**Background**

Glassworks, metal works and chemical sites buy hydrogen by road and want to make their own from water and grid power. They need a complete alkaline electrolyser plant that runs day and night in a ventilated hall, with an open yard beside and behind it. We expect to build 20 plants a year.

**Goals**

- Deliver at least 430 Nm³ of hydrogen an hour at 7 bar, dried and freed of oxygen without a pause.
- Use no more than 5 kWh of direct current per Nm³.
- Run steadily at any load from 20 to 100 %.
- Take up at least 10 m³ of hydrogen, measured at atmospheric pressure, when production and offtake briefly differ.
- Let a single failed cell be replaced on site.
- Cost no more than €2.5 million to build, without the hall.

**Constraints**

- Plot: 22 × 14 m. Height: 9 m above the floor.
- Hall temperature: up to 45 °C.
- Power: 11 kV, 50 Hz, through the site's own breaker, which has an undervoltage release; 400 V for auxiliaries. The high-voltage terminals follow the 12 kV, 250 A standard.
- The site supplies cooling water at up to 35 °C, chilled water at 7 °C, demineralised water, nitrogen, a vent line, a drain and an earth grid.
- Electrical equipment on or beside hydrogen equipment must suit gas group IIC.
- Spilt lye must stay on the plant's floor and out of its cable ducts.

## Design

## What 430 Nm³ an hour asks of the cells

I aim at 485 Nm³/h, which leaves room for ageing and for the gas that regenerates the dryers. By Faraday's law, 230 cells at 5,150 A make 495 Nm³/h; 98 % current efficiency gives 485. At 1.8 V a cell the stack takes 414 V and 2.13 MW.

The cell window is 2.0 m², so the current density is 2,575 A/m².

## Where to raise the pressure, and where to store

| Choice | Alternative, sized at the brief's limits | Decision |
|---|---|---|
| Cells near atmospheric pressure, then a compressor | Cells at 7 bar: 0.7 MPa on Ø1,840 pushes the end plates apart with 1.9 MN, against 27 kN at 0.1 bar | Low pressure allows rubber frames and six rods, which the price aim needs |
| Cells in series | In parallel: 1.8 V at 1.2 million A | Series, with bipolar plates |
| Floating bell ahead of the compressor | Closed tank: taking up 10 m³ with a swing of 0.02 bar needs 500 m³ | Bell |
| Wide bell, Ø3,110 | Ø2,000: a stroke of 3.2 m, and a guide frame above the 9 m limit | Wide bell |
| Dry pistons on crossheads | Trunk pistons: crankcase oil reaches the gas and the catalyst | Crossheads |
| Rectifier behind a wall | In the hall: a flameproof enclosure for 2.1 MW | Wall, with two busbars through it |

## Keeping 230 rubber joints tight

Each EPDM frame is moulded 44 thick and pressed to a pitch of 41. The loose stack is therefore 690 longer, and the rods have 1,200 of thread to take this up.

Six M48 rods of 42CrMo4 each pull 155 kN through disc springs. Together, 930 kN on about 0.57 m² of rim gives 1.6 MPa, far above the gas pressure. The sliding end plate may move 10 outward and 2 inward. At 13.6 kN/mm, the pull on a rod then ranges from 128 to 291 kN; the higher figure is 198 MPa on 1,473 mm² of thread.

A whole upper rod would have to be drawn out by up to 9.8 m, some 7 m past the plot's edge, before a cell near the sliding end could be lifted out. Each of the two upper rods is therefore in two parts, 1.9 and 9.48 m long, joined by a coupling nut. With the springs slack and a trestle under the sliding plate, the nut is run back and the front part drawn out. The rear part is then unscrewed from the fixed plate, pulled forward by 0.35 m and lifted off by the crane. At 291 kN the nut's 3,060 mm² carry 95 MPa.

Every third frame, 77 in all, is Ø1,900 instead of Ø1,840 and rides on PTFE-faced strips along two rails.

The bipolar plates have pressed ribs 16 high, so no rivet hole can leak. The electrodes are welded to the ribs and stand 3 apart, with a cloth 1 thick between them.

## Parting froth from lye, and gas from gas

Two ducts along the top of the stack lead hydrogen froth and oxygen froth to two separators, Ø1,400. A pipe joins the separators' bottoms, so their levels settle together, and feeds the lye pump. Filter and cooler follow, and the lye returns at the foot of the stack.

Hydrogen rises through a water scrubber. Until the gas is pure, the valve to the holder stays shut; the gas then blows through a dip pipe 450 under water to the tall vent. Oxygen leaves through a seal 300 deep.

The bell weighs about 2.3 t. On 7.5 m² that sets 0.03 bar.

## Compressing without oil

Two double-acting stages, Ø240 and Ø140 with a stroke of 120, sweep areas in the ratio 3:1. Three times three gives 9 bar absolute, or 8 bar gauge. At 985 rpm the first stage sweeps 634 m³/h.

A distance piece swept with nitrogen parts each cylinder from the oil. A spill valve returns what the cells don't make up, so the compressor runs at one speed at every load. A deoxidiser and two alternating dryers follow.

## Feeding 5,150 A

The transformer gives 11,000 × 11/600 × √3 = 349 V. A six-pulse bridge makes 1.35 × 349 = 471 V from that at no load, which leaves 57 V for losses and control. Thyristors set the current, and water cools them whatever the hall's temperature. The copper bars, 120 × 40, carry 1.07 A/mm².

The transformer's oil can swell by some 140 l. Its conservator is 1,050 long and has about 158 l of usable room; a length of 750 would give only 113 l.

## Materials and processes at 20 plants a year

Only the cell parts reach thousands a year, so only they earn steel moulds and press tools.

| Pieces | Material | Process | What it asks of the shape |
|---|---|---|---|
| Cell frames, 4,600 a year | EPDM | moulded over the cloth | grooves 14 deep let heat into the thick rubber |
| Bipolar plates, electrodes | nickel-plated DC01 | cut, pressed | ribs with sloping flanks |
| End plates | cast steel | cast, milled | open ribs on a 40 web |
| Base, stand, posts | S235, painted | sawn sections, cut plate | square or mitred ends |
| Holder tank and bell | S235, painted | rolled, welded | single-curved shells |
| Lye vessels and pipes | stainless 316 | rolled, spun, bent | one bend radius for each pipe size |
| Gas and water pipes, scrubber | stainless 304 | bent, rolled | the same |
| Crankcase, cylinders | cast iron | sand cast, bored | openings that carry the cores |
| Crankshaft; crossheads | ductile iron | turned, milled | reliefs at the crankshaft's ground shoulders |
| Bridge collectors | aluminium 6101 | milled, drilled | straight waterways |
| Slab, walls, plinths | concrete | poured | flat faces |

Painted S235 in the holder, stand and base serves the price aim. So do aluminium collectors.

Bought parts include the pumps, coolers, valves, instruments, motors, bearings, spring cartridges, bushings, radiators, thyristors, fuses and purifier beds. Motors, valve drives and instruments on the hydrogen equipment are flameproof for group IIC.

## Order of assembly

1. Pour the slab, walls and plinths.
2. Set the stack base, the fixed end plate, the lye unit and the separators.
3. Stand the cells in turn from the fixed end; add the sliding plate, rods and springs. The crane holds the plate until the cells are pressed, because it first stands 690 in front of its place, beyond the ends of the sills. The foremost loose cells stand beyond the strips on the rails, and need temporary supports. Shaped blocks on the cells carry the rear parts of the upper rods until they are coupled.
4. Build the oxygen vent and the scrubber.
5. Place the compressor and purifier. Build the holder tank, lower the bell, then close its frame with the rafters.
6. Place the transformer and cabinet, cast the busbars into the wall, and connect cables and hoses. Then pour a soft compound that withstands the lye, on a foam backing, into the duct openings and sleeves within the hall's kerb. The compressor's deck hides some of these, so run the compound along the feet of its skid as well, and into their holes and corners.

## Check against the brief

| Target | Verdict |
|---|---|
| 430 Nm³/h | To be tested. The cells make 485 by calculation. With cooling water at 35 °C and gas at 40 °C, the compressor must fill to 81 % for 430, besides the dryers' purge, and to 92 % for all 485 |
| 7 bar | To be tested: 8 bar at the compressor, less the purifier's loss |
| Dry, free of oxygen, no pause | To be tested; one dryer works while the other regenerates |
| 5 kWh/Nm³ | To be tested: 2,132 kW / 485 = 4.4 |
| 20 to 100 % load | To be tested, above all gas purity at 20 % |
| 10 m³ taken up | Met: 7.5 m² × 1.40 m = 10.5 m³ before the valve to the holder shuts |
| Single cell replaced | To be tested. The upper rods' front parts come out through the loosened sliding plate, whose lugs then end 0.94 m inside the slab's edge. They reach 1.9 − 0.94 = 0.96 m past that edge, where the plot has 22 − 19.5 = 2.5 m. With the rear parts off as well, a frame of Ø1,900 rises between the side rods, which leave 2,060 − 48 = 2,012 |
| €2.5 million | Not costed; bought parts, materials and labour must still be priced |
| 22 × 14 m, 9 m high | Met: 19.5 × 12.2 m, and 7.7 m above the floor |
| Hall at 45 °C | To be tested. In free air the bars should reach about 70 °C; inside their trunking and resin they get hotter, and how hot has to be worked out |
| 11 kV, standard terminals | Met: the bushings follow the 12 kV, 250 A standard and carry 133 A. The 400 V switch, for 160 A, carries 128 A, and a cable leads to the breaker's undervoltage release |
| Site supplies | Missed in part. No connection is marked for the chilled water, so the coolers that take it must be named. The other supplies have theirs, but the rectifier needs 60 l/min of demineralised water as coolant, so a recooling loop must be added; its pump, its cooler for 18 kW and its power supply have to be worked out. The coolers' duty with water at 35 °C is to be tested |
| Group IIC | To be tested. Motors, valve drives and instruments are bought for it. Their plugs and the busbars must be assessed, and the hall must close the space above and beside the rectifier's wall |
| Lye kept on the floor, out of ducts | To be tested, with water. The cells, at 70 l each, hold 16 m³ of lye, and with their ducts and the separators about 19. The hall's kerb, 340 high, has room for 117 m² × 0.34 m = 39.8 m³, less 14.6 for plinths, tank and the compressor's sealed skid: 25.2. It runs on to the back wall, because the long trench cover behind it isn't tight. Upstands guard the openings under the separators. Duct openings near the scrubber pump, near the purifier and under the compressor, and the sleeves down through the slab, are flush; compound seals them, and the guarded openings too. Lye is kept from those hidden under the compressor's deck by its skid, which is sealed to the plinth and reaches 490 above the floor |

Other weak spots:

- No kerb closes round the transformer's 2,350 l of oil, so the site must add a bund. Its height and its drain for rain have to be worked out, and so has a seal for the cable opening in the plinth, which lies only 185 above the floor.
- An overfull bell blows off at the tank's rim, some 3.6 m above the floor and well below the vents. The yard there must be kept free of ignition sources. The controls also shut the valve to the holder once the bell has risen by 1.40 m of its 1.65 m, so that the cells' gas leaves by the tall vent; 10 m³ takes only 10 / 7.5 = 1.33 m. The valve needs 9 s. The cells make at most 580 m³/h of warm, moist gas, which lifts the bell by another 0.19 m in that time, to 1.59 m.
- The stack's travel of 10 outward must be confirmed in the first heating. The rubber also takes a lasting set; a long test must show how soon this uses up the 2 inward, and so when to retighten the rods.
- The holder's 22,000 l of water stand in the open yard, where frost could jam the bell. The model has no heater for them; one that suits group IIC must be added wherever the site can freeze.

The model that follows doesn't show the sealing compound, which is poured on site, and still lacks the recooling loop. I hold back its release for the loop, because the rectifier can't run without its coolant.

design.py (build123d, millimetres) builds the pieces and their assembly, and ends with product, the parts list, where each made piece names the folder of its shop programs. Its other words: bodies: what moves as one, the first standing still; joins: how the copies of a body hold; joints: a tree, each at 0 in the pose drawn; stops: copies that meet at the end of a range; loops: pins that close a linkage; order: each copy with the way it comes from, and how far; show: about six seconds of the product at work; stands: false if it is held, hung or bolted down; mounted: what a wall, door or bench holds; slings: cloth or cord fast to two bodies; yearly: how many are made in a year; spec: the ratings, loads, sizes and flows of such a product; drives: what moves each axis; tools: tool points with their payload; harnesses: wires and cables with their ends, holds and runs, cut to length; fills: oil, gas, sand, potting or vacuum in a vessel, not drawn; tolerances: datums, sizes and fits that matter, by piece. Part 1 of 10:

FILE: design.py
"""Atmospheric alkaline electrolyser plant: 230 cells, 2.2 MW, 485 Nm3 of hydrogen an hour."""
from math import asin, atan2, ceil, cos, degrees, hypot, radians, sin, sqrt, tan

from build123d import *


X, Y, Z = Vector(1, 0, 0), Vector(0, 1, 0), Vector(0, 0, 1)
WELD_GAP = 0.2  # a hole is so much wider than the pipe that is welded into it

# Pipes: outside diameter, wall, bend radius
DN15 = (21.3, 2, 45)
DN25 = (33.7, 3, 70)
DN50 = (60.3, 4, 120)
DN80 = (88.9, 5, 140)
DN100 = (114.3, 6, 180)
DN125 = (140, 8, 210)
TAIL_BORE = 7.5  # of the tails of the small hoses

# Slab, kerbs, walls and plinths
SLAB_L, SLAB_W, FLOOR = 19500, 12200, 400
WALL_T, KERB_H, PIER_H, WALL_H = 180, 340, 3200, 2680
HALL_X0, HALL_X1, HALL_Y0, HALL_Y1 = 50, 14530, 370, 8980
BAY_L, BAY_Y = SLAB_L / 3, HALL_Y1  # the slab is poured in six bays
PIER_X0, PIER_X1, CORNER_X, CORNER_Y = 7940, 9200, 12890, 1650
WALL_X0, WALL_X1, WALL_Y = 5290, 12950, 8880
CROSS_WALL_X, CROSS_WALL_END = 9140, 12170
YARD_X, YARD_Y = 3720, 12080
WALL_TOP = FLOOR + WALL_H
STACK_PLINTH = (1310, 14020, 5230, 7970, 640)  # x0, x1, y0, y1, top
TRANSFORMER_PLINTH = (490, 3600, 9530, 11450, 585)
PURIFIER_PLINTH = (4130, 6060, 1780, 2830, 610)
COMPRESSOR_PLINTH = (6290, 10510, 1250, 3320, 580)
PUMP_PLINTH = (10860, 11210, 1310, 2100, 700)
SCRUBBER_PLINTH_D, SCRUBBER_BASE = 2980, 590
HOLDER_PLINTH_D, HOLDER_BASE = 4160, 660
PLINTH_JOINT_X = 7400
DUCT_Z, DUCT_H = 60, 220  # floor and height of the service ducts that are cast into the slab
POWER_DUCT_X, POWER_DUCT_Y, CONTROL_DUCT_X, CONTROL_DUCT_Y = 11005, 11235, 12300, 2850
POWER_DUCT_W, RECTIFIER_DUCT_W = 1000, 600
TRENCH_X, CORNER_TRENCH = (3960, 9080), (9380, 10110)  # the power duct is open from kerb to wall, and from the wall round the corner to the cabinet
TRENCH_LEDGE, TRENCH_COVER_T, TRENCH_PLAY, KEY_HOLE_D = 60, 100, 4, 30  # its covers lie flush with the floor
PURGE_AT = (12550, 6670)
RISERS = {  # x, y, length and width of the ways up from the ducts
    "transformer": (2190, POWER_DUCT_Y, 760, 370), "thermometer": (1170, POWER_DUCT_Y + 135, 50, 50), "rectifier": (POWER_DUCT_X, 9850, RECTIFIER_DUCT_W, 320),
    "controls": (CONTROL_DUCT_X, 9700, 300, 240), "stand": (CONTROL_DUCT_X + 40, 6600, 120, 120), "holder": (16960, 4750, 100, 100),
    "spray pump": (11290, 1530, 100, 100), "spray gauge": (11190, CONTROL_DUCT_Y - 90, 50, 50), "skid": (8300, CONTROL_DUCT_Y, 220, 220),
    "purifier": (5110, CONTROL_DUCT_Y + 100, 1520, 100), "nitrogen": (*PURGE_AT, 60, 60), "feed water": (12750, 6250, 100, 100)}
UPSTAND_W, UPSTAND_H = 30, 35  # round the risers under the separators, to keep spilt lye out of the ducts
DUCTS = [  # width and route; each leg runs out to a joint of the slab, where its core is drawn
    (POWER_DUCT_W, [(x, POWER_DUCT_Y) for x in (1500, POWER_DUCT_X + (RECTIFIER_DUCT_W - POWER_DUCT_W) / 2)]),
    (RECTIFIER_DUCT_W, [(POWER_DUCT_X, y) for y in (POWER_DUCT_Y, BAY_Y + RECTIFIER_DUCT_W / 2)]),
    (300, [RISERS["controls"][:2], (CONTROL_DUCT_X, CONTROL_DUCT_Y), (4500, CONTROL_DUCT_Y)]),
    (100, [(CONTROL_DUCT_X, RISERS["holder"][1]), RISERS["holder"][:2]]),
    (100, [(CONTROL_DUCT_X + 100, y) for y in (CONTROL_DUCT_Y, RISERS["spray pump"][1])]),
    (100, [(RISERS["feed water"][0], y) for y in (BAY_Y - 50, RISERS["spray pump"][1])]),
    (100, [(2 * BAY_L - 50, RISERS["spray pump"][1]), RISERS["spray pump"][:2]])]
SITE_SLEEVES = {  # x, y and diameter of the ways down through the ducts' floor to the site's mains, water and nitrogen
    "controls": (CONTROL_DUCT_X - 80, RISERS["controls"][1] + 55, 60), "skid": (RISERS["skid"][0] - 60, CONTROL_DUCT_Y - 50, 80), "purifier": (5495, RISERS["purifier"][1], 96),
    "nitrogen": (*PURGE_AT, 40), "trip": (CONTROL_DUCT_X + 125, RISERS["controls"][1] + 80, 30)}
EARTH_SLEEVES = {  # where each bond goes down to the site's earth grid
    "stack": (9700, 7910), "stand": (12750, 7910), "negative pole": (11390, 7910), "scrubber": (13730, 3510), "holder": (18175, 3815), "skid": (9000, 3160),
    "purifier": (5900, 2790), "transformer": (1520, 11100), "cabinet": (10420, 9800)}
HOSE_SLEEVES = {  # where a hose goes down to the site's water, drain, nitrogen or vent line
    "oxygen sample": (13860, 5620), "hydrogen sample": (13860, 7200), "blowdown drain": (6740, 1610),
    "seal fill": (10520, 9085), "seal overflow": (10590, 9085), "holder drain": (15258, 1328),
    "packing vent": (8140, 1655), "packing purge": (8030, 2125), "intercooler drain": (8065, 1675), "receiver drain": (9420, 1900), "dryer vent": (4690, 2785)}
LYE_WATER_SLEEVES = {"lye cooler flow": (13890, 5750), "lye cooler return": (13890, 5950)}
SLEEVE_D, WIDE_SLEEVE_D = 40, 90
ANCHOR_D, ANCHOR_L, ANCHOR_PILOT, ANCHOR_CLEAR = 16, 150, 13, 18  # concrete screws
SMALL_ANCHOR_D, SMALL_ANCHOR_L, SMALL_ANCHOR_PILOT = 10, 80, 8

# Cells
CELLS = 230
PITCH = 41
RIB_EVERY = 3  # every third frame has a rib, which rides on the rails
FRAME_D, RIB_D = 1840, 1900  # the ribs' edges are square
FRAME_SQUEEZE = 3  # each frame is moulded so much thicker than the pitch to which the tie rods press it
LAND, GROOVE_W, GROOVE_DEPTH, SEAL_LINES = 22, 4, 14, 5  # narrow grooves part each face into sealing lands, and let the heat of the mould in
PLATE_R, RIM_SIDES, PLATE_TOP, PLATE_NOTCH = 890, 24, 715, (220, 765)  # the plate reaches far into the rubber, and is cut back at the ducts
WINDOW_BOTTOM, WINDOW_TOP = -730, 670
WINDOW_MIDDLE = (WINDOW_BOTTOM + WINDOW_TOP) / 2
WINDOW = [(450, WINDOW_BOTTOM), (815, -270), (815, 270), (530, WINDOW_TOP)]
CLOTH_LAP, ELECTRODE_GAP = 20, 8  # beyond and inside the window
GAS_DUCT, DUCT_LAND = [(14, 735), (420, 735), (420, 765), (200, 850), (14, 870)], 15
LYE_DUCT_W, LYE_DUCT_SIDE, LYE_DUCT_DROP = 80, 50, 825
GAS_PORT_W, GAS_PORT_SIDE, LYE_PORT_W, PORT_DEPTH = 80, 170, 12, 8
PLATE_T, ELECTRODE_T, CLOTH_T = 3, 1.5, 1
PLATE_GRIP = 0.3  # the rubber is stretched over the plate's edge
RIDGE_R, RIDGE_W, RIDGE_H = 912, 5, 5  # a sealing ridge enters the next frame
RIDGE_PLAY, RIDGE_SEAT = 3, 4  # its groove flares so much to each side, which leads it in, and is only so deep: it is squeezed by a fifth
SPACER_H, SPACER_FOOT, SPACER_TOP, SPACER_PITCH = 16, 140, 30, 180  # upright ribs feed the electrodes
SPACER_RUNS = [*3 * [(WINDOW_MIDDLE, 1340)], (15, 1040), (0, 560)]  # y and length of their feet, from the middle rib outward
SLOT_W, SLOT_PITCH, SLOT_COUNT, SLOT_BORDER = 14, 52, 25, 60
STRAP_W, STRAP_DROP = 40, 712  # the strap's crown presses 1 into the rubber
CLOTH_Z = (PITCH + PLATE_T - CLOTH_T) / 2
LEAF_Z = PLATE_T / 2 + SPACER_H

# Stack frame
AXIS_Y, AXIS_Z = 6600, 1815
CELLS_X0 = 1880
CELLS_X1 = CELLS_X0 + CELLS * PITCH
TERMINAL_T, INSULATOR_T, JACKET_T, PRIMER_T = 20, 10, 8, 0.3
SLIDING_X, FIXED_X = CELLS_X0 - TERMINAL_T - INSULATOR_T, CELLS_X1 + TERMINAL_T + INSULATOR_T
END_D, END_DEPTH, END_WEB, END_RIB = 1910, 150, 40, 30
ROD_COUNT, ROD_CIRCLE, ROD_D, ROD_X0, ROD_X1 = 6, 2060, 48, 300, 11680
ROD_JOINT_X, ROD_COUPLING_L = 2200, 150  # the two upper rods part here, so that they can be taken off and a cell lifted out
ROD_LUG_D, ROD_LUG_L, ROD_CHAMFER, NUT_H, NUT_FLATS = 110, 220, 3, 38, 75
ROD_HOLE, ROD_CLEAR = ROD_D + 0.5, ROD_D + 2
SPRING_D, SPRING_L = 110, 260  # round ten triples of disc springs 100 x 51 x 7
PLUNGER_D, PLUNGER_L, PLUNGER_LAP = 80, 275, 25
POT_THREAD, POT_PITCH, POT_CLEAR, POT_THREAD_L, POT_HOLE_L, ROD_THREAD_L = 60, 2, 62, 25, 35, 70
SPRING_STROKE = 20  # the plunger is tightened to the middle of it
GROWTH, SETTLING = SPRING_STROKE / 2, 2  # the end plate follows the hot stack, and the rubber as it sets
TAKE_UP_THREAD_L = 1200  # the loose frames stand 690 longer than the pressed stack
SILL_X0, SILL_X1, SILL_INNER, SILL_OUTER, SILL_T = 1490, 11560, 730, 1230, 40
SILL_Z = STACK_PLINTH[4]
SILL_TOP = SILL_Z + SILL_T
SILL_ANCHORS = [(x, 1170) for x in (2700, 10400)]
FOOT_T, FOOT_BOLT_SIDE, FOOT_BOLT_Z, FOOT_BOLT_HOLE = 30, 1010, (0, 150), 26
PAD_L, PAD_T = 500, 20
LIFTING_LUG_X, LIFTING_LUG_SIDE, LIFTING_LUG_T = (2200, 11070), 1170, 30
CROSS_MEMBER, CROSS_MEMBER_X = (200, 60, 6), (2640, 3380, 4600, 5700, 6750, 7830, 9030, 10260)
RAIL, RAIL_SIDE, RAIL_X0, RAIL_X1, RAIL_CAP_T = (160, 160, 10), 440, 800, 11280, 8
RAIL_Z = SILL_Z + CROSS_MEMBER[1] + RAIL[1] / 2
LINER_SIDE, LINER_W, LINER_X0 = 395, 60, CELLS_X0 + 10
FROTH_PORT_D, FROTH_BOSS_D, FROTH_PORT_RISE = 130, 270, 795
SPRING_X = SLIDING_X - ROD_LUG_L - SPRING_L

# Busbars behind the stack, with the standard bar end 120
BAR_W, BAR_T, BAR_Z = 120, 40, SILL_TOP + 76 + 60  # 1.1 A/mm2; black, so that they shed their 120 W/m
BAR_START, BAR_SIDE, BAR_END_Y, BAR_BEND_R, BAR_HOLE_D = 760, 1060, 9600, 80, 13.5
BAR_HOLES = [(along, across) for along in (20, 60) for across in (-30, 30)]
BAR_WASHER_D, BAR_WASHER_T = 29, 3  # conical, drawn pressed flat
LUG_FOOT = BAR_Z - BAR_W / 2 - AXIS_Z
TERMINAL_LUG = [(540, -720), (600, LUG_FOOT), (BAR_START + 140, LUG_FOOT), (1020, -800), (1020, -400), (880, -200)]  # between two tie rods
LINK_END_X, BAR_JOINT_X, BAR_TURN_X = 2450, 8000, 10720
BAR_SUPPORT_X, BAR_BOLT_L, COLLECTOR_BOLT_L = (3000, 5400, 7800, 10200), 60, 70
BAR_WINDOW = (BAR_TURN_X - 80, CELLS_X1 + 70, BAR_Z - 110, BAR_Z + 110)
BAR_COVER, BARRIER_T, BAR_FOOT_D, TRUNKING_T = 15, 40, 90, 4  # the insulation round the bars, its plugs in wall and cabinet, and its feet
TRUNKING_X = (LINK_END_X - 30, BAR_TURN_X - 400)

# Electrolyte module: the hydrogen separator is the far one (+y), the oxygen separator the near one
SEP_X, SEP_SIDE, SEP_D, SEP_WALL, SEP_Z0, SEP_Z1 = 12750, 850, 1400, 6, 2665, 3905
HEAD_RISE = 1 - sqrt(0.9 ** 2 - 0.4 ** 2)  # of a torispherical head, in diameters
HEAD_SKIRT = 25  # its straight flange, which keeps the weld off the knuckle
SEP_TOP, SEP_BOTTOM = SEP_Z1 + HEAD_SKIRT + HEAD_RISE * SEP_D, SEP_Z0 - HEAD_RISE * SEP_D
CONE_CORNER, KNUCKLE_R = 100, 100  # where the bottom's cone would meet the shell, and the knuckle there
H2_Y, O2_Y = AXIS_Y + SEP_SIDE, AXIS_Y - SEP_SIDE
STAND_X1, STAND_TOP = 13790, 2490
LEG, LEG_DX, LEG_SIDE = (140, 140, 6), 700, 1090
BEAM, BEAM_OFFSET = (200, 120, 10), 590
BEAM_Z, BEAM_BACK, BEAM_END = STAND_TOP - BEAM[0] / 2, LEG_DX - BEAM[1] / 2, SEP_SIDE + BEAM_OFFSET + BEAM[1] / 2
TIE, TIE_Z = (80, 100, 6), 1610
BRACE, BRACE_RISE, FRONT_BRACE_RUN, REAR_BRACE_RUN = (80, 80, 5), 780, 370, 220
STAND_ANCHORS = [(x, y) for x in (-450, 450) for y in (-1170, 1170)]
LUG_W, LUG_H, LUG_L, LUG_T = 120, 340, 150, 8
FROTH_D, FROTH_WALL, FROTH_SLOPE, FROTH_DUCT_L, FROTH_JOINT_L = 200, 5, 14, 380, 420
FROTH_TURN = degrees(atan2(SEP_SIDE - GAS_PORT_SIDE, SEP_X - FIXED_X - END_DEPTH))
LEVEL_X, LEVEL_SIDE, LEVEL_D, LEVEL_Z1, LEVEL_FOOT_T = 11850, 1250, 220, 4020, 10
LEVEL_LINK_Z, INDICATOR_Z = (2780, 3720), 3500
LEVEL_TURN = degrees(atan2(LEVEL_SIDE - SEP_SIDE, SEP_X - LEVEL_X))
LEVEL_SPAN = hypot(LEVEL_SIDE - SEP_SIDE, SEP_X - LEVEL_X)
COOLER_BOX = (-250, -60, -200, 810, 30, 420)  # from the crown of its separator
COOLER_STRUTS = [(-270, 20), (-270, 400)]
H2_OUTLET, O2_OUTLET = (465, 540), (-360, 480)  # y and z from the crown
H2_WATER, O2_WATER = (420, -150), (-160, 450)  # y of the link's port and of the riser's port
DEMISTER_D, DEMISTER_Z, PURGE_DY, SAMPLE_Z, WATER_Z, LINK_DX = 300, 230, -490, 130, 360, -150
RISER_X, PURGE_Z, SAMPLE_X = 13680, 4770, 13560
PURGE_VALVE_Z, FEED_VALVE_Z, FLOW_SENSOR_X = 1150, 1200, 12309
O2_PURGE_PORT, PURGE_BRANCH, LANCE_L = (0, 650, 200), (-60, 0, 15), 1100  # the nitrogen leaves its lances 150 under the lye
H2_TAP, LEAK_DETECTOR_AT, LEAK_DETECTOR_L = (130, -60, 200), (COOLER_BOX[1], 30, 370), 85  # from the crown
BALL_D, BALL_BORE, STEM_D, VALVE_L, ACTUATOR, ACTUATOR_RISE = 32, 15, 12, 140, (70, 80, 110), 95  # actuated valves DN15
LYE_PUMP = (160, 260, 400, 290, DN80)  # axis height, motor diameter and length, volute diameter, ports
LYE_PUMP_AT = (SEP_X, 6900, SILL_TOP)
PUMP_OUTLET_X, PUMP_FOOT_T = -90, 15
PUMP_BOX_X, PUMP_BOX_L, PUMP_BOX_W, PUMP_BOX_H = 290, 100, 90, 35  # a motor's terminal box
LEVEL_HEAD_D, ANALYSER_L, TRANSMITTER_L, HEIGHT_GAUGE = 180, 170, 140, (300, 120, 130)
FILTER_AT, FILTER_D, FILTER_H, FILTER_INLET_Z = (11850, 5950), 260, 920, 1330
LYE_COOLER = (12300, 13080, 5650, 6050, 330)  # x0, x1, y0, y1, height
LYE_COOLER_Y, LYE_COOLER_Z = (LYE_COOLER[2] + LYE_COOLER[3]) / 2, TIE_Z + TIE[1] / 2
COOLER_PORT_HIGH, COOLER_PORT_LOW = (LYE_COOLER_Y + 100, LYE_COOLER_Z + 240), (LYE_COOLER_Y - 100, LYE_COOLER_Z + 120)
BALANCE_Z = 2060
LINE_VALVE_L, LINE_BODY_D, LINE_BALL_D, LINE_BORE, LINE_STEM_D, LINE_NECK_H, LINE_LEVER_L = 240, 150, 115, 72, 20, 100, 160  # ball valves DN80
BALANCE_PIPE = [(SEP_X, O2_Y, SEP_BOTTOM + 22), (SEP_X, O2_Y, BALANCE_Z), (SEP_X, H2_Y, BALANCE_Z), (SEP_X, H2_Y, SEP_BOTTOM + 22)]
LYE_SUCTION = [(SEP_X, AXIS_Y, BALANCE_Z - 22 - LINE_VALVE_L), (SEP_X, AXIS_Y, SILL_TOP + LYE_PUMP[0]), (SEP_X, LYE_PUMP_AT[1], SILL_TOP + LYE_PUMP[0])]
LYE_OUTLET_Y = LYE_PUMP_AT[1] - PUMP_OUTLET_X
LYE_DELIVERY = [(SEP_X, LYE_OUTLET_Y, SILL_TOP + LYE_PUMP[0] + LYE_PUMP[3] / 2 + 40), (SEP_X, LYE_OUTLET_Y, FILTER_INLET_Z),
                (FILTER_AT[0], LYE_OUTLET_Y, FILTER_INLET_Z), (FILTER_AT[0], FILTER_AT[1] + FILTER_D / 2 + 60, FILTER_INLET_Z)]
FILTER_PIPE = [(*FILTER_AT, SILL_TOP + FILTER_H), (FILTER_AT[0], *COOLER_PORT_HIGH), (LYE_COOLER[0] - 60, *COOLER_PORT_HIGH)]
LYE_RETURN_X, LYE_DRAIN_X = 11640, 11470
LYE_RETURN = [(LYE_COOLER[0] - 60 - LINE_VALVE_L, *COOLER_PORT_LOW), (LYE_RETURN_X, *COOLER_PORT_LOW),
              (LYE_RETURN_X, AXIS_Y, AXIS_Z - LYE_DUCT_DROP), (FIXED_X + END_WEB, AXIS_Y, AXIS_Z - LYE_DUCT_DROP)]
LYE_DRAIN_AT = (LYE_DRAIN_X, *LYE_RETURN[-1][1:])
SITE_Z = SILL_TOP + DN50[0] / 2
WATER_SUPPLY = [(SEP_X + COOLER_BOX[1], H2_Y + H2_WATER[1], SEP_TOP + WATER_Z), (RISER_X, H2_Y + H2_WATER[1], SEP_TOP + WATER_Z),
                (RISER_X, H2_Y + H2_WATER[1], SITE_Z), (RISER_X + 300, H2_Y + H2_WATER[1], SITE_Z)]
WATER_DOWNPIPE = [(SEP_X + COOLER_BOX[1], O2_Y + O2_WATER[1], SEP_TOP + WATER_Z), (RISER_X, O2_Y + O2_WATER[1], SEP_TOP + WATER_Z),
                  (RISER_X, O2_Y + O2_WATER[1], SITE_Z), (RISER_X + 300, O2_Y + O2_WATER[1], SITE_Z)]
WATER_LINK = [(SEP_X + LINK_DX, y, SEP_TOP + COOLER_BOX[5] + z) for y, z in
              ((H2_Y + H2_WATER[0], 0), (H2_Y + H2_WATER[0], 220), (O2_Y + O2_WATER[0], 220), (O2_Y + O2_WATER[0], 0))]
STAY_D, STAY_Z = 20, 4420
PURGE_PIPE = [(SEP_X, H2_Y + PURGE_DY, SEP_TOP + DEMISTER_Z + DEMISTER_D / 2 + 10), (SEP_X, H2_Y + PURGE_DY, PURGE_Z), (*PURGE_AT, PURGE_Z),
              (*PURGE_AT, PURGE_VALVE_Z)]
SAMPLE_Y = O2_Y + O2_OUTLET[0]
SAMPLE_PIPE = [(SEP_X + 180, SAMPLE_Y, SEP_TOP + SAMPLE_Z), (SAMPLE_X, SAMPLE_Y, SEP_TOP + SAMPLE_Z), (SAMPLE_X, SAMPLE_Y, 2030)]
SAMPLE_OUTLET_DROP, ANALYSER_D = 125, 116

# Oxygen water seal and vent, astride the back wall
SEAL_X0, SEAL_X1, SEAL_Y0, SEAL_Y1, SEAL_T = 10620, 11270, 8510, 9110, 4
SEAL_TIP, SEAL_KNEE, SEAL_TOP = 2785, 3220, 4476
SEAL_W, SEAL_LIP = SEAL_X1 - SEAL_X0, 30
SEAL_X, SEAL_Y = (SEAL_X0 + SEAL_X1) / 2, (SEAL_Y0 + SEAL_Y1) / 2
SEAL_BRACKET_W, SEAL_BRACKET_T, SEAL_BRACKET_Z = 400, 10, (2700, 2950, WALL_TOP, 3800)  # z: its foot, both bends and its top
SEAL_ANCHORS = [(SEAL_X + dx, WALL_Y + WALL_T, 2830) for dx in (-130, 130)]  # into the back of the wall
SEAL_PORTS = {  # x from the middle and z of the ports in the back
    "seal fill": (-130, 3700), "seal overflow": (-40, 3604), "sight foot": (120, 3180), "sight head": (120, 3750)}
O2_COLUMN_D, O2_COLUMN_TOP, O2_CONE_D, O2_CONE_H, O2_COLLAR_H = 480, 6100, 380, 370, 130
O2_VENT_D, O2_VENT_TOP, O2_VENT_BEND, O2_VENT_REACH, VENT_WALL = 260, 7850, 280, 640, 5
O2_LINE_X, O2_LINE_Z, O2_DIP_ARM = 11730, 6000, 290
O2_LINE = [(SEP_X, SAMPLE_Y, SEP_TOP + O2_OUTLET[1]), (SEP_X, SAMPLE_Y, O2_LINE_Z), (O2_LINE_X, SAMPLE_Y, O2_LINE_Z),
           (O2_LINE_X, SEAL_Y, O2_LINE_Z), (SEAL_X + O2_DIP_ARM, SEAL_Y, O2_LINE_Z)]
O2_DIP_PIPE = [O2_LINE[-1], (SEAL_X, SEAL_Y, O2_LINE_Z), (SEAL_X, SEAL_Y, 3300)]  # 300 under water

# Scrubber
SCRUB_X, SCRUB_Y, SCRUB_D, SCRUB_WALL, SCRUB_PLATE, SCRUB_TOP = 12720, 2500, 2700, 5, 6, 1570
SCRUB_Z0 = SCRUBBER_BASE + SCRUB_PLATE
ROOF_RIB_L, ROOF_RIB_H, ROOF_RIB_T, ROOF_RIB_OFFSET = 2560, 50, 15, 290
COLUMN_D, COLUMN_WALL, COLUMN_TOP = 540, 5, 4700
COLUMN_FLANGE_D, COLUMN_FLANGE_T, COLUMN_RING_T, COLUMN_RING_Z, GASKET_T = 660, 25, 50, (2630, 3810), 3
LID_CIRCLE, LID_BOLTS = 605, 8
LID_Z = COLUMN_TOP + GASKET_T
DOME_D, DOME_H = 200, 190
TRAY_Z, DIP_Z, GRID_Z, PACKING_H, MIST_PAD_Z, MIST_PAD_H = 1950, 950, 3350, 800, 4490, 150
GAS_INLET_Z, SPRAY_Z, SPRAY_X, GAUGE_Z = 3200, 4370, 11230, 2480
SCRUB_OVERFLOW_Z, SCRUB_DRAIN_Z, FEED_AT = 1450, 680, (80, -900)
SCRUB_LEVEL_Z = 1400  # the float valve keeps the water here
NOZZLE_L, NOZZLE_FLANGE_D, INSET = 90, 140, 12  # INSET: how far a nozzle or pipe reaches through a wall
VALVE_REACH = 55  # from a wall to the ball of its valve
ACTUATOR_SOCKET = (0, ACTUATOR_RISE, VALVE_REACH + ACTUATOR[2] / 2 + 15)
SPRAY_PUMP = (120, 190, 290, 200, DN50)
SPRAY_PUMP_AT = (11035, 1820, PUMP_PLINTH[4])
FEED_TAP_REACH = 140  # from the pump's axis to the tapping for make-up water
SPRAY_AXIS_Z = SPRAY_PUMP_AT[2] + SPRAY_PUMP[0]
SPRAY_OUTLET = (SPRAY_PUMP_AT[0], SPRAY_PUMP_AT[1] + PUMP_OUTLET_X)
SPRAY_SUCTION = [(*SPRAY_PUMP_AT[:2], SPRAY_AXIS_Z), (SPRAY_PUMP_AT[0], SCRUB_Y, SPRAY_AXIS_Z), (SCRUB_X - SCRUB_D / 2 + INSET, SCRUB_Y, SPRAY_AXIS_Z)]
SPRAY_PIPE = [(*SPRAY_OUTLET, SPRAY_AXIS_Z + SPRAY_PUMP[3] / 2 + 40), (*SPRAY_OUTLET, 1170), (SPRAY_X, SCRUB_Y, 1170),
              (SPRAY_X, SCRUB_Y, SPRAY_Z), (SCRUB_X - 60, SCRUB_Y, SPRAY_Z)]
H2_VENT_D, H2_VENT_X, H2_VENT_BEND, H2_VENT_TOP, GOOSENECK_R, VENT_SADDLE_X = 220, 14070, 330, 7750, 240, 13420
H2_VENT_Z = SCRUB_TOP + ROOF_RIB_H + H2_VENT_D / 2 + 5
H2_VENT_START = SCRUB_X + 235

# Gas holder
HOLDER_X, HOLDER_Y, HOLDER_D, HOLDER_WALL, HOLDER_FLOOR_T, COURSE_H = 16960, 2600, 3280, 8, 10, 1640
HOLDER_Z0 = HOLDER_BASE + HOLDER_FLOOR_T
RIM_Z, RIM_D, RIM_BORE, RIM_T, RIM_LUG = HOLDER_Z0 + 2 * COURSE_H, 3400, 3240, 50, 50
POST, POST_R, POST_GROUT = (120, 120, 6), 1920, 200
RAFTER, RAFTER_SLOPE, RAFTER_Z = (120, 80, 5), 26, 5930  # RAFTER_Z: of its middle over the post
HUB_W, HUB_Z, HUB_H = 150, 6700, 260
HUB_THREAD, HUB_HOLE_L = 24, 45
GUIDE_D, GUIDE_TOP, GUIDE_COLLAR_D, GUIDE_COLLAR_H = 130, 6800, 200, 40
BELL_D, BELL_WALL, BELL_H, BELL_ROOF_T, BELL_TOP = 3110, 6, 3200, 8, 5780  # its weight gives 0.03 bar
BELL_Z0 = BELL_TOP - BELL_ROOF_T - BELL_H
BELL_DOWN, BELL_UP = 1600, 100
BLOW_OFF_Z, BLOW_OFF_D = 3230, 50  # ports in the skirt, which leave the water inside the bell just before it meets its collar
BELL_SLEEVE_D, BELL_SLEEVE_WALL, BELL_SLEEVE_TOP, BUSH_FLANGE = 220, 10, 6290, 20
BUSH_THREAD, BUSH_PITCH, BUSH_L, BUSH_RELIEF_D, BUSH_RELIEF_W = 210, 6, 100, 202, 15  # the thread is deeper than the bush shrinks in a frost
BUSH_BORE = GUIDE_D + 4  # the guide is a plain painted tube
BELL_RIB_H, BELL_RIB_T, BELL_RIB_START, ARM_T = 130, 15, 150, 20
WHEEL_D, WHEEL_FLANGE_D, WHEEL_W, WHEEL_DROP, AXLE_D = 100, 140, 150, 60, 30
AXLE_L, AXLE_PLAY, AXLE_HEX, AXLE_HEAD = WHEEL_W + 1, 0.2, 40, 14
AXLE_THREAD, AXLE_RELIEF_D, AXLE_RELIEF_W = 20, 16.4, 5
WHEEL_PLAY = 6  # between each tread and its post, which stands within 4
WHEEL_GROOVE, WHEEL_FLARE = POST[1] + 10, 2
WHEEL_R, ARM_SIDE = POST_R - POST[0] / 2 - WHEEL_PLAY - WHEEL_D / 2, WHEEL_W / 2 + 0.5
HOLDER_NOZZLE_TURN, HOLDER_OVERFLOW_Z, LEVEL_TAP_Z, BELL_VENT_AT = -135, 3640, (1000, 2240), (-480, 330)

# Hydrogen lines
H2_LINE_X, H2_LINE_Z, H2_JOINT_Y = 13860, 5220, 4000
H2_LINE = [(SEP_X, H2_Y + H2_OUTLET[0], SEP_TOP + H2_OUTLET[1]), (SEP_X, H2_Y + H2_OUTLET[0], H2_LINE_Z),
           (H2_LINE_X, H2_Y + H2_OUTLET[0], H2_LINE_Z), (H2_LINE_X, H2_JOINT_Y, H2_LINE_Z)]
GAS_INLET_TURN = -10
H2_DROP_Y = SCRUB_Y + (H2_LINE_X - SCRUB_X) * tan(radians(GAS_INLET_TURN))
H2_DOWNPIPE = [H2_LINE[-1], (H2_LINE_X, H2_DROP_Y, H2_LINE_Z), (H2_LINE_X, H2_DROP_Y, GAS_INLET_Z),
               tuple(Vector(SCRUB_X, SCRUB_Y, GAS_INLET_Z) + X.rotate(Axis.Z, GAS_INLET_TURN) * (COLUMN_D / 2 - 15))]
MAIN_Y, MAIN_Z, TEE_ARM, MAIN_JOINT_X, MAIN_DROP_X, HOLDER_INLET_Z = 1210, 2730, 105, 9000, 15100, 800
H2_VALVE_Z, H2_VALVE_TURN, H2_ACTUATOR, FLANGE_PAIR_L = MAIN_Z + 22, -50, (110, 110, 140), 90
MAIN_START_X = MAIN_JOINT_X + FLANGE_PAIR_L + LINE_VALVE_L  # behind the suction valve
H2_ACTUATOR_SOCKET = (-H2_ACTUATOR[0] / 2 - 15, LINE_NECK_H + H2_ACTUATOR[1] / 2, LINE_VALVE_L / 2)
TRAP_STUB_D, TRAP_D, TRAP_L = 17.3, 70, 130
SCRUBBER_OUTLET = [(SCRUB_X, SCRUB_Y, LID_Z + COLUMN_FLANGE_T + DOME_H), (SCRUB_X, SCRUB_Y, 5120), (SCRUB_X, MAIN_Y, 5120), (SCRUB_X, MAIN_Y, H2_VALVE_Z + LINE_VALVE_L)]
HOLDER_INLET_TURN = degrees(atan2(MAIN_Y - HOLDER_Y, MAIN_DROP_X - HOLDER_X))
HOLDER_INLET_R, RISER_R, RISER_D, RISER_TOP = 1435, 1350, 220, RIM_Z + 100  # the line ends inside the riser
HOLDER_INLET = tuple(Vector(HOLDER_X, HOLDER_Y, HOLDER_INLET_Z) + X.rotate(Axis.Z, HOLDER_INLET_TURN) * HOLDER_INLET_R)
HOLDER_LINE = [(SCRUB_X + TEE_ARM, MAIN_Y, MAIN_Z), (MAIN_DROP_X, MAIN_Y, MAIN_Z), (MAIN_DROP_X, MAIN_Y, HOLDER_INLET_Z), HOLDER_INLET]
HOLDER_TRAP = tuple(Vector(HOLDER_X, HOLDER_Y, HOLDER_INLET_Z) + X.rotate(Axis.Z, HOLDER_INLET_TURN) * 2125)  # at the low point of the line

# Compressor: two double-acting stages. Its own frame lies on the crank's axis at the crankcase's near face
SKID_X0, SKID_X1, SKID_Y0, SKID_Y1, DECK_Z, DECK_T, SKID_T, SKID_FOOT = 6420, 10380, 1320, 3250, 890, 15, 8, 70
SKID_Y, SKID_SPAN = (SKID_Y0 + SKID_Y1) / 2, SKID_Y1 - SKID_Y0 - 2 * SKID_T
SKID_CHANNEL = (630, DECK_Z - DECK_T - COMPRESSOR_PLINTH[4], SKID_T)  # width, height, thickness
JACK_HOLE_D, JACK_HOLE_SIDE = 24, 60
SKID_ANCHORS = [(x, SKID_Y + dy) for x in (SKID_X0 - 42, SKID_X1 + 42) for dy in (-800, 800)]
CRANK_X, CRANK_Y, CRANK_Z = 7650, 1420, 1170
CASE_W, CASE_L, CASE_TOP, CASE_CHAMFER, CASE_WALL = 450, 840, 440, 95, 20
CASE_FOOT = DECK_Z - CRANK_Z
NECK_D, NECK_H = 294, 100  # each cylinder stands on a neck of the crankcase, which is its distance piece
NECK_TOP = CASE_TOP + NECK_H
NECK_PAD, NECK_PORT_SIDE, NECK_PORT_Z = (155, 124), 35, 480  # reach and width of the pad for the purge hoses
CASE_BOLTS = [(x, y) for y in (80, 760) for x in (-255, 255)]
CASE_RIB_T, CASE_RIB_Z, CASE_ROOF_T, CAST_FOOT_T, BOSS_H = 16, 200, 30, 20, 5
OIL_PORT_Y, OIL_PORTS = 180, ((CASE_FOOT + CASE_WALL + 12, 20), (-125, 33), (150, 27))  # z and thread of drain, sight glass and breather
FINE_PITCH = 1.5  # of plugs and fittings
SEAL_SHAFT_D, SHAFT_SEAL_D, SHAFT_SEAL_W = 70, 90, 10  # DIN 3760 A 70 x 90 x 10
COVER_D, COVER_Y, COVER_Z, COVER_SEAT, COVER_T, COVER_CIRCLE, OPENING_D = 330, 330, -20, 20, 15, 296, 260
THROWS = ((270, 1), (670, -1))  # y, and whether the crank pin stands up or down
STROKE, CONROD_L, CONROD_W, CRANK_PIN_D, WEB_T = 120, 240, 44, 70, 55
CAP_SCREW_SIDE, CAP_H, ROD_EAR_H, DIPPER_W, DIPPER_L, OIL_HOLE_D = 49, 32, 38, 12, 78, 5
BIG_END_D, SMALL_END_D, SHELL_CRUSH, GUDGEON_PLAY = 74, 44, 0.05, 0.04  # the plays are those of the fitted shells and bush
TANG_X, TANG_D, TANG_W = BIG_END_D / 2 - 1, 6, 5  # a tang at each edge of a shell lies in a notch at the joint
SCOOP_DROP, SCOOP_D, SCOOP_L, FITTED_D, FITTED_L = DIPPER_L - 8, 7, DIPPER_W - 4, 13, 8  # the screws' shanks reach so far into the rod, and locate its cap
CRANK_PIN_PLAY, CRANK_PIN_L, WEB_D, COUNTERWEIGHT_R = 0.06, 60, 110, 125  # the crosshead guides the rod sideways, and the webs stand clear of it
CRANK_BODY_D, WEB_FILLET, PIN_FILLET, PIN_UNDERCUT = 92, 6, 6, 0.25  # the grinding wheel runs out in the crank pins' fillets
JOURNAL_D, BEARING_D, BEARING_W, BEARING_Y = 80, 140, 33, (40, 785)  # 22216
SHAFT_D, SHAFT_END, KEY_W, KEY_H, KEY_Y, KEY_L, KEY_SEAT, HUB_KEYWAY = 65, 1110, 18, 11, 885, 220, 7, 4.4  # DIN 6885
SHAFT_CHAMFER, SEAT_RELIEF = 1.5, 1  # the grinding wheel runs out in a round relief at each shoulder
HUB_BORE, JOURNAL_SEAT, BEARING_SEAT = SHAFT_D - 0.05, JOURNAL_D + 0.03, BEARING_D - 0.03  # press fits
RACE_D, RACE_RIB_D, END_PLAY = 95.3, 101, 0.5  # of the inner ring of an NJ 2216
CROSSHEAD_D, GUDGEON_D, GUDGEON_BORE, GUDGEON_L, GUIDE_FOOT_Z = 140, 40, 20, 120, 165
CROSSHEAD_PLAY, SPIGOT_PLAY, GUDGEON_GRIP = 0.1, 0.06, 0.05
PISTON_ROD_D, PISTON_ROD_THREAD, CROSSHEAD_TOP, PISTON_RISE, PISTON_H = 36, 30, 70, 305 + NECK_H, 70
PISTON_ROD_L = PISTON_RISE - CROSSHEAD_TOP
CROSSHEAD_SKIRT, CROSSHEAD_POCKET, CROSSHEAD_CROWN = 45, (100, CONROD_W + 1, 12), 36
CROSSHEAD_VENT = (36, 38, 25)  # x, y and diameter of the holes by which the air passes it
WIPER_Z, WIPER_H, LANTERN_D, LANTERN_BORE = 386, 20, 90, 60  # from the wiper to the gas packing is more than the stroke
ROD_STUDS, ROD_RELIEF_R, ROD_RELIEF_W, ROD_FLATS = (30, 50), 1.5, 5, (32, 2, 14, 1)  # flats: across, from, to, corner radius
PISTON_HOLE_L, PISTON_PLAY, RING_W, RING_T, RING_GROOVE, LABYRINTH_Z, LABYRINTH_W = 60, 1, 12, 6, 6.5, (8, 18, 49, 59), 3
RING_PLAY, RING_GAP = 0.3, 0.05  # at its sides; and between its ends, in bores, which lasts to 200 C
SPANNER_CIRCLE, SPANNER_HOLE_D, SPANNER_HOLE_L = 80, 10, 12
BORES = (240, 140)
CYLINDER_D, CYLINDER_H, CYLINDER_FLOOR, HEAD_T, HEAD_SPIGOT, HEAD_CIRCLE, HEAD_SCREW_SEAT = 290, 265, 40, 50, 25, 266, 15
CHEST_X, GALLERY_X, GALLERY_SIDE, VALVE_D, VALVE_X, VALVE_Z, GAS_PORT_Z = 275, 215, 60, 56, 145, (55, 225), 140
GALLERY_D, VALVE_BORE, PACKING_D, HEAD_SCREW_TURN, CHEST_W, CYLINDER_SPIGOT = 46, 36, 70, 10, 220, 10
VALVE_THREAD_L, VALVE_CAGE_D, BORE_CHAMFER, FITTING_PITCH, COVER_THREAD_L, HEAD_WALL = 30, 54, 1.5, 2, 25, 14
VALVE_COLLAR_D, VALVE_RING_D, VALVE_RING_CORD, VALVE_NOSE_PLAY = 72, 60, 3, 0.5
HEAD_RING_CORD, HEAD_GROOVE_W, HEAD_GROOVE_DEPTH, HEAD_GROOVE_Z = 4, 4.7, 3.2, -10
JACKET_WALL, JACKET_H, JACKET_X0, JACKET_X1, WATER_PORT_D, WATER_PORT_L, WATER_PORT_Z = 9, 100, 149, 180, 20, 12, (112, 168)
CORE_HOLE_D, CORE_HOLES = 32, ((165, 0), (-98, 20))  # the jackets open under the heads, which lie on liquid sealant
RELIEF_THREAD, RELIEF_NOSE_D, RELIEF_BORE = 24, 20, 12
UNION_THREAD, UNION_L, UNION_GRIP = 42, 45, 25
STUB_SEAT, STUB_BORE, STUB_SPIGOT = 88, 72, 18
STUB_MOUTH, STUB_LEAD_IN = 90, 3  # diameter and depth of the cone that leads its O-ring in
STUB_FLANGE, STUB_CIRCLE, STUB_TURN = (180, 96, 7), 150, 25  # diameter, width and thickness of its two ears
HOUSING_W, HOUSING_END, HOUSING_TOP, HOUSING_BOLTS = 470, 1060, 520, [(-195, 1095), (195, 1095)]
FLYWHEEL_D, FLYWHEEL_Y, FLYWHEEL_W, COUPLING_Y, COUPLING_L, HOUSING_WALL = 420, 880, 130, 1010, 230, 12
MOTOR_W, MOTOR_Y, MOTOR_L, MOTOR_TOP = 440, 1270, 380, 310
MOTOR_GLAND, MOTOR_WATER_OUTLET = (180, MOTOR_Y + 160, MOTOR_TOP + 38), (MOTOR_W / 2, MOTOR_Y + 60, 200)
MOTOR_BOLTS = [(x, y) for y in (MOTOR_Y + 50, MOTOR_Y + MOTOR_L - 50) for x in (-250, 250)]
CYLINDER_Z = CRANK_Z + NECK_TOP
STAGE_Y = [CRANK_Y + y for y, _ in THROWS]
SUCTION_Z, LOOP_Y, SUCTION_END_Y = 2090, 3050, 1330
SUCTION_LOOP = [(MAIN_JOINT_X, MAIN_Y, MAIN_Z), (CRANK_X, MAIN_Y, MAIN_Z), (CRANK_X, LOOP_Y, MAIN_Z), (CRANK_X, LOOP_Y, SUCTION_Z), (CRANK_X, SUCTION_END_Y, SUCTION_Z)]
INTERCOOLER_X, INTERCOOLER_H, INTERCOOLER_W, INTERCOOLER_WATER_Z = 8090, 420, 150, (320, 90)
INTERCOOLER_TRAP_Z = 5
UNION_X = CRANK_X + CHEST_X + UNION_L - UNION_GRIP
INTERSTAGE_Y = (STAGE_Y[0] + GALLERY_SIDE, STAGE_Y[1] - GALLERY_SIDE)
INTERSTAGE_PIPE = [(UNION_X, 0, CYLINDER_Z + GAS_PORT_Z), (INTERCOOLER_X, 0, CYLINDER_Z + GAS_PORT_Z), (INTERCOOLER_X, 0, DECK_Z + INTERCOOLER_H)]
RECEIVER_X, RECEIVER_Z, RECEIVER_Y0, RECEIVER_Y1, RECEIVER_D, RECEIVER_WALL = 9420, 1505, 1525, 2275, 750, 6
SADDLE_Y, SADDLE_T, SADDLE_RIM = (1660, 2250), 20, 22
RECEIVER_RAIL, RECEIVER_RAIL_L, RECEIVER_RAIL_Y = (300, 160, 8), 1020, 2360
RECEIVER_FITTING_Y = (1900, 2090)  # safety valve and transmitter
SAFETY_OUTLET = (0, -55, 45)
SPILL_REACH, SPILL_OUTLET, SPILL_SOCKET = 60, (-60, 0, 95), (190, 0, 95)  # from the corner of the spill valve
RELIEF_Z = RECEIVER_Z + RECEIVER_D / 2 + SAFETY_OUTLET[2]
RELIEF_PIPE = [(RECEIVER_X, RECEIVER_FITTING_Y[0] + SAFETY_OUTLET[1], RELIEF_Z), (RECEIVER_X, MAIN_Y, RELIEF_Z), (RECEIVER_X, MAIN_Y, MAIN_Z - DN100[0] / 2 + INSET)]
RECEIVER_CABLE_AT = (RECEIVER_X + RECEIVER_D / 2 + 4, RECEIVER_FITTING_Y[1])
DELIVERY_Y, DECK_PIPE_Z = STAGE_Y[1] + GALLERY_SIDE, DECK_Z + 25
INTERCOOLER_AT = Vector(INTERCOOLER_X, sum(STAGE_Y) / 2, DECK_Z)
SECOND_PASS_IN, SECOND_PASS_OUT = (52, 80, INTERCOOLER_H), (INTERCOOLER_W / 2, 60, 60)  # on the intercooler
DELIVERY_END = INTERCOOLER_AT + SECOND_PASS_IN
DELIVERY_PIPE = [*[(x, DELIVERY_Y, CYLINDER_Z + GAS_PORT_Z) for x in (UNION_X, DELIVERY_END.X)], tuple(DELIVERY_END + (0, 0, 250)), tuple(DELIVERY_END)]
SPILL_AT, SPILL_CABLE_AT = (RECEIVER_X, DELIVERY_Y, DECK_PIPE_Z), (RECEIVER_X + 300, DELIVERY_Y)
JACKET_Y, JACKET_Z, JACKET_LINE_X = 3020, 1750, CRANK_X + 165
JACKET_PIPE = [(7540, JACKET_Y, CRANK_Z + MOTOR_TOP), (7540, JACKET_Y, JACKET_Z), (8160, JACKET_Y, JACKET_Z)]
BLOWDOWN_AT, BLOWDOWN_D, BLOWDOWN_TOP, BLOWDOWN_END_T, BLOWDOWN_DRAIN_Z = (6600, 1470), 280, 2130, 15, 1100
LOOP_DRAINS = [(BLOWDOWN_AT[1], 1930), (sum(STAGE_Y) / 2, 1880)]  # y in the floor of the suction loop, on each side of its stub, and z in the pot

# Purifier: two dryers and the deoxidiser
TOWER_X, TOWER_Y, TOWER_D, TOWER_WALL, TOWER_Z0, TOWER_Z1 = (4410, 5110, 5810), 2570, 380, 16, 1060, 1950
TOWER_GAP = TOWER_X[1] - TOWER_X[0] - TOWER_D
TOWER_LID_T, HEATER_D, HEATER_HEAD = 30, 40, (100, 45)
UPPER_PORT_Z, LOWER_PORT_Z, PURIFIER_INLET_Z = 1875, 1170, 1410
TOWER_MOUTH, TOWER_LAND, TOWER_THREAD, TOWER_PITCH, TOWER_SPIGOT, TOWER_SPANNER_CIRCLE = 362, 16, 360, 3, 38, 280
BED_Z, BED_H, BED_BORE = 1440, 390, TOWER_THREAD - TOWER_PITCH
HEATER_ROD_D, HEATER_L, WELL_BORE, WELL_D, WELL_DROP, WELL_FLOOR = 32, 700, 33, 38, 170, 3
GRATE_X0, GRATE_X1, GRATE_Y0, GRATE_Y1, GRATE_BAR, GRATE_T = 4170, 5950, 1860, 2730, 50, 30
GRATE_TOP = PURIFIER_PLINTH[4] + GRATE_T
GRATE_ANCHORS = [(x, (GRATE_Y0 + GRATE_Y1) / 2) for x in (GRATE_X0 + 120, GRATE_X1 - 120)]
TRANSFER_Y, DOWNCOMER_D = TOWER_Y + 290, 48
FEED_RISER_X = 8000
PURIFIER_FEED = [(RECEIVER_X, RECEIVER_Y1 + HEAD_SKIRT + HEAD_RISE * RECEIVER_D - WELD_GAP / 2, RECEIVER_Z), (RECEIVER_X, TOWER_Y, RECEIVER_Z), (RECEIVER_X, TOWER_Y, DECK_PIPE_Z),
                 (FEED_RISER_X, TOWER_Y, DECK_PIPE_Z), (FEED_RISER_X, TOWER_Y, PURIFIER_INLET_Z), (TOWER_X[2] + TOWER_D / 2 - INSET, TOWER_Y, PURIFIER_INLET_Z)]
VALVE_BLOCK_X = [(a + b) / 2 for a, b in zip(TOWER_X, TOWER_X[1:])]
TRANSFER_PIPE = [(x, y, LOWER_PORT_Z) for x, y in ((VALVE_BLOCK_X[1], TOWER_Y + 90), (VALVE_BLOCK_X[1], TRANSFER_Y), (VALVE_BLOCK_X[0], TRANSFER_Y), (VALVE_BLOCK_X[0], TOWER_Y + 90))]

MANIFOLD_SOCKET, AFTERCOOLER_WATER, CONDENSATE_OUTLET = (110, 0, -100), ((35, -255, -20), (70, -255, -20)), (0, -70, -110)
SUMP_PORT = (55, 29)  # radius of the foot, and height of the port in it
EXHAUST_Y, EXHAUST_Z, EXHAUST_X, REGENERATION_X = 60, -55, (-115, 60, 100), -70  # ports in the back of the manifold
PRODUCT_PIPE = [(VALVE_BLOCK_X[0], TOWER_Y, LOWER_PORT_Z - 110), (VALVE_BLOCK_X[0], TOWER_Y, 730), (VALVE_BLOCK_X[0], 1550, 730),
                (VALVE_BLOCK_X[0], 1550, 1900), (5810, 1550, 1900), (5810, 1020, 1900)]

# Transformer, 2.5 MVA. Its own frame lies in the middle of the tank, on the plinth
TANK_X, TANK_Y, TANK_L, TANK_W, TANK_H = 2190, 10520, 2000, 1000, 1530
TANK_WALL, TANK_COVER_T = 8, 15
TROUGH_L = TANK_L - 2 * TANK_WALL
PANEL_W, PANEL_T, PANEL_Z0, PANEL_Z1, PANEL_GAP = 780, 75, 195, 1405, 95
PANEL_X, END_PANEL_GAP, HEADER_D, HEADER_Z = (-805, -530, 530, 805), 75, 50, (235, 1365)
BUSHING_X, BUSHING_Y, BUSHING_HOLE, BUSHING_CIRCLE, RELIEF_AT = (-90, 90, 270), 390, 74, 123, (-250, 440)  # tank hole 12 kV 250 A
STUD_RING_D, STUD_RING_T, BUSHING_FLANGE_T, BUSHING_TAIL, DRAW_LEAD_Z = 150, 8, 12, 130, 185
OIL_DRAIN_AT, OIL_DRAIN_D, BREATHER_RISE = (670, 85), 40, 170
CONSERVATOR_X, CONSERVATOR_Z, CONSERVATOR_D, CONSERVATOR_L, CONSERVATOR_T = -1245, 1915, 470, 1050, 4
BRACKET_SIDE, BRACKET_T, OIL_PIPE_Z = 350, 20, 1455
OIL_PIPE = [(-TANK_L / 2 + INSET, 0, OIL_PIPE_Z), (CONSERVATOR_X, 0, OIL_PIPE_Z), (CONSERVATOR_X, 0, CONSERVATOR_Z - CONSERVATOR_D / 2 + INSET)]
LIMB_PITCH, LIMB_H, YOKE_H, LIMB_STEPS = 600, 820, 210, ((250, 120), (200, 190), (120, 250))
CORE_T, END_BOARD_T, YOKE_CLAMP = LIMB_STEPS[-1][1], 70, (YOKE_H, 90, 8)
LV_WINDING, BARRIER, HV_WINDING = (290, 400), (414, 424), (440, 570)  # bore, outside
BOARD_BORE, BOARD_RECESS, BOARD_CHANNEL, LEAD_W, LEAD_T = 280, 30, 130, 120, 15  # the low-voltage winding stands in recesses of the end boards
BOARD_CHANNEL_H = BOARD_RECESS + LEAD_T + 1
CRADLE_T, CRADLE_SLOT = 20, CORE_T + 1.5  # the pressboard under the core, and the room between its cheeks
CORE_Z = TANK_WALL + CRADLE_T
WINDING_Z = CORE_Z + YOKE_H + END_BOARD_T
LEAD_Z, LEAD_RUN_Y = WINDING_Z + LIMB_H - 2 * END_BOARD_T + BOARD_RECESS, 300
HV_VOLTS, HV_TURNS, LV_TURNS, LV_AMPS = 11000, 600, 11, 4200  # delta to star, 349 V between the lines
LV_X, LV_Z, LV_BAR_T, CABLE_BOX = (-250, 0, 250), LEAD_Z + LEAD_T, 20, (820, 420, 1250, 3)
HATCH, HATCH_Z, HATCH_RIM, HATCH_T = (720, 760), 820, 30, 12  # the opening through which the cable clamps are reached
LV_WINDOW, LV_FRAME, LV_TAIL = (720, 150), (780, 210, 12), 170  # one opening for all three phases, so that no steel lies between them
LV_CLAMP_REACH, CLAMP_H, CLAMP_MOUTH, CLAMP_PITCH, PARALLELS = 215, 100, 4, 56, 8  # clamps for eight cables of 630 mm2
FUSE_WAYS = [((k - (PARALLELS - 1) / 2) * CLAMP_PITCH, 0) for k in range(PARALLELS)]
BUSHING_WAYS = [((k % 2 - 0.5) * CLAMP_PITCH, (k // 2 - (PARALLELS - 2) / 4) * CLAMP_PITCH) for k in range(PARALLELS)]

# Rectifier and control cabinet, behind the back wall
CABINET_X, CABINET_Y, CABINET_W, CABINET_DEPTH, CABINET_H = 11700, 9250, 2400, 800, 1950
CABINET_T, CABINET_FLOOR_T, STILE_W, DOOR_GAP, DOOR_FOLD, HINGE_LEAF, HINGE_T, HINGE_L = 3, 6, 60, 4, 25, 35, 3, 1800
CABINET_ANCHORS = [(x, CABINET_DEPTH / 2 + y) for x in (-1050, 1050) for y in (-280, 280)]
HINGE_SIDE = CABINET_W / 2 - STILE_W - DOOR_GAP / 2
DOOR_W, DOOR_H = CABINET_W / 2 - STILE_W - 2 * DOOR_GAP, CABINET_H - 2 * DOOR_GAP
LOCK_SIDE, LOCK_Z, LOCK_D, LOCK_L, CAM_L, CAM_W, CAM_T = 44, (900, 1050), 22, 30, 55, 18, 3
DOOR_VENT, DOOR_VENT_PITCH, DOOR_VENT_EDGE = (220, 8), 250, 40  # slots along the top and the foot of each door air the bays
BARB = 0.5  # of what snaps into sheet
STOP_AT, STOP_D, STOP_TRAVEL, STOP_DEPTH = (CABINET_X + CABINET_W / 2, 9800, 1850), 22, 5, 47  # the standard 22 mm device
DOOR_SWITCH_AT, DOOR_SWITCH_W, DOOR_SWITCH_L = (CABINET_X - CABINET_T / 2, 10020, 2250), 40, 55

# Six-pulse thyristor bridge between the ends of the two busbars
THYRISTOR_D, THYRISTOR_BODY, THYRISTOR_POLE, THYRISTOR_H, THYRISTOR_SEAT = 110, 97, 73, 35, 1
BRIDGE_X0, BRIDGE_X1, BRIDGE_Y, PHASE_Z = BAR_TURN_X + BAR_T / 2, CELLS_X1 - BAR_T, BAR_END_Y - 40, (1150, 1450, 1750)
BRIDGE_X = (BRIDGE_X0 + BRIDGE_X1) / 2
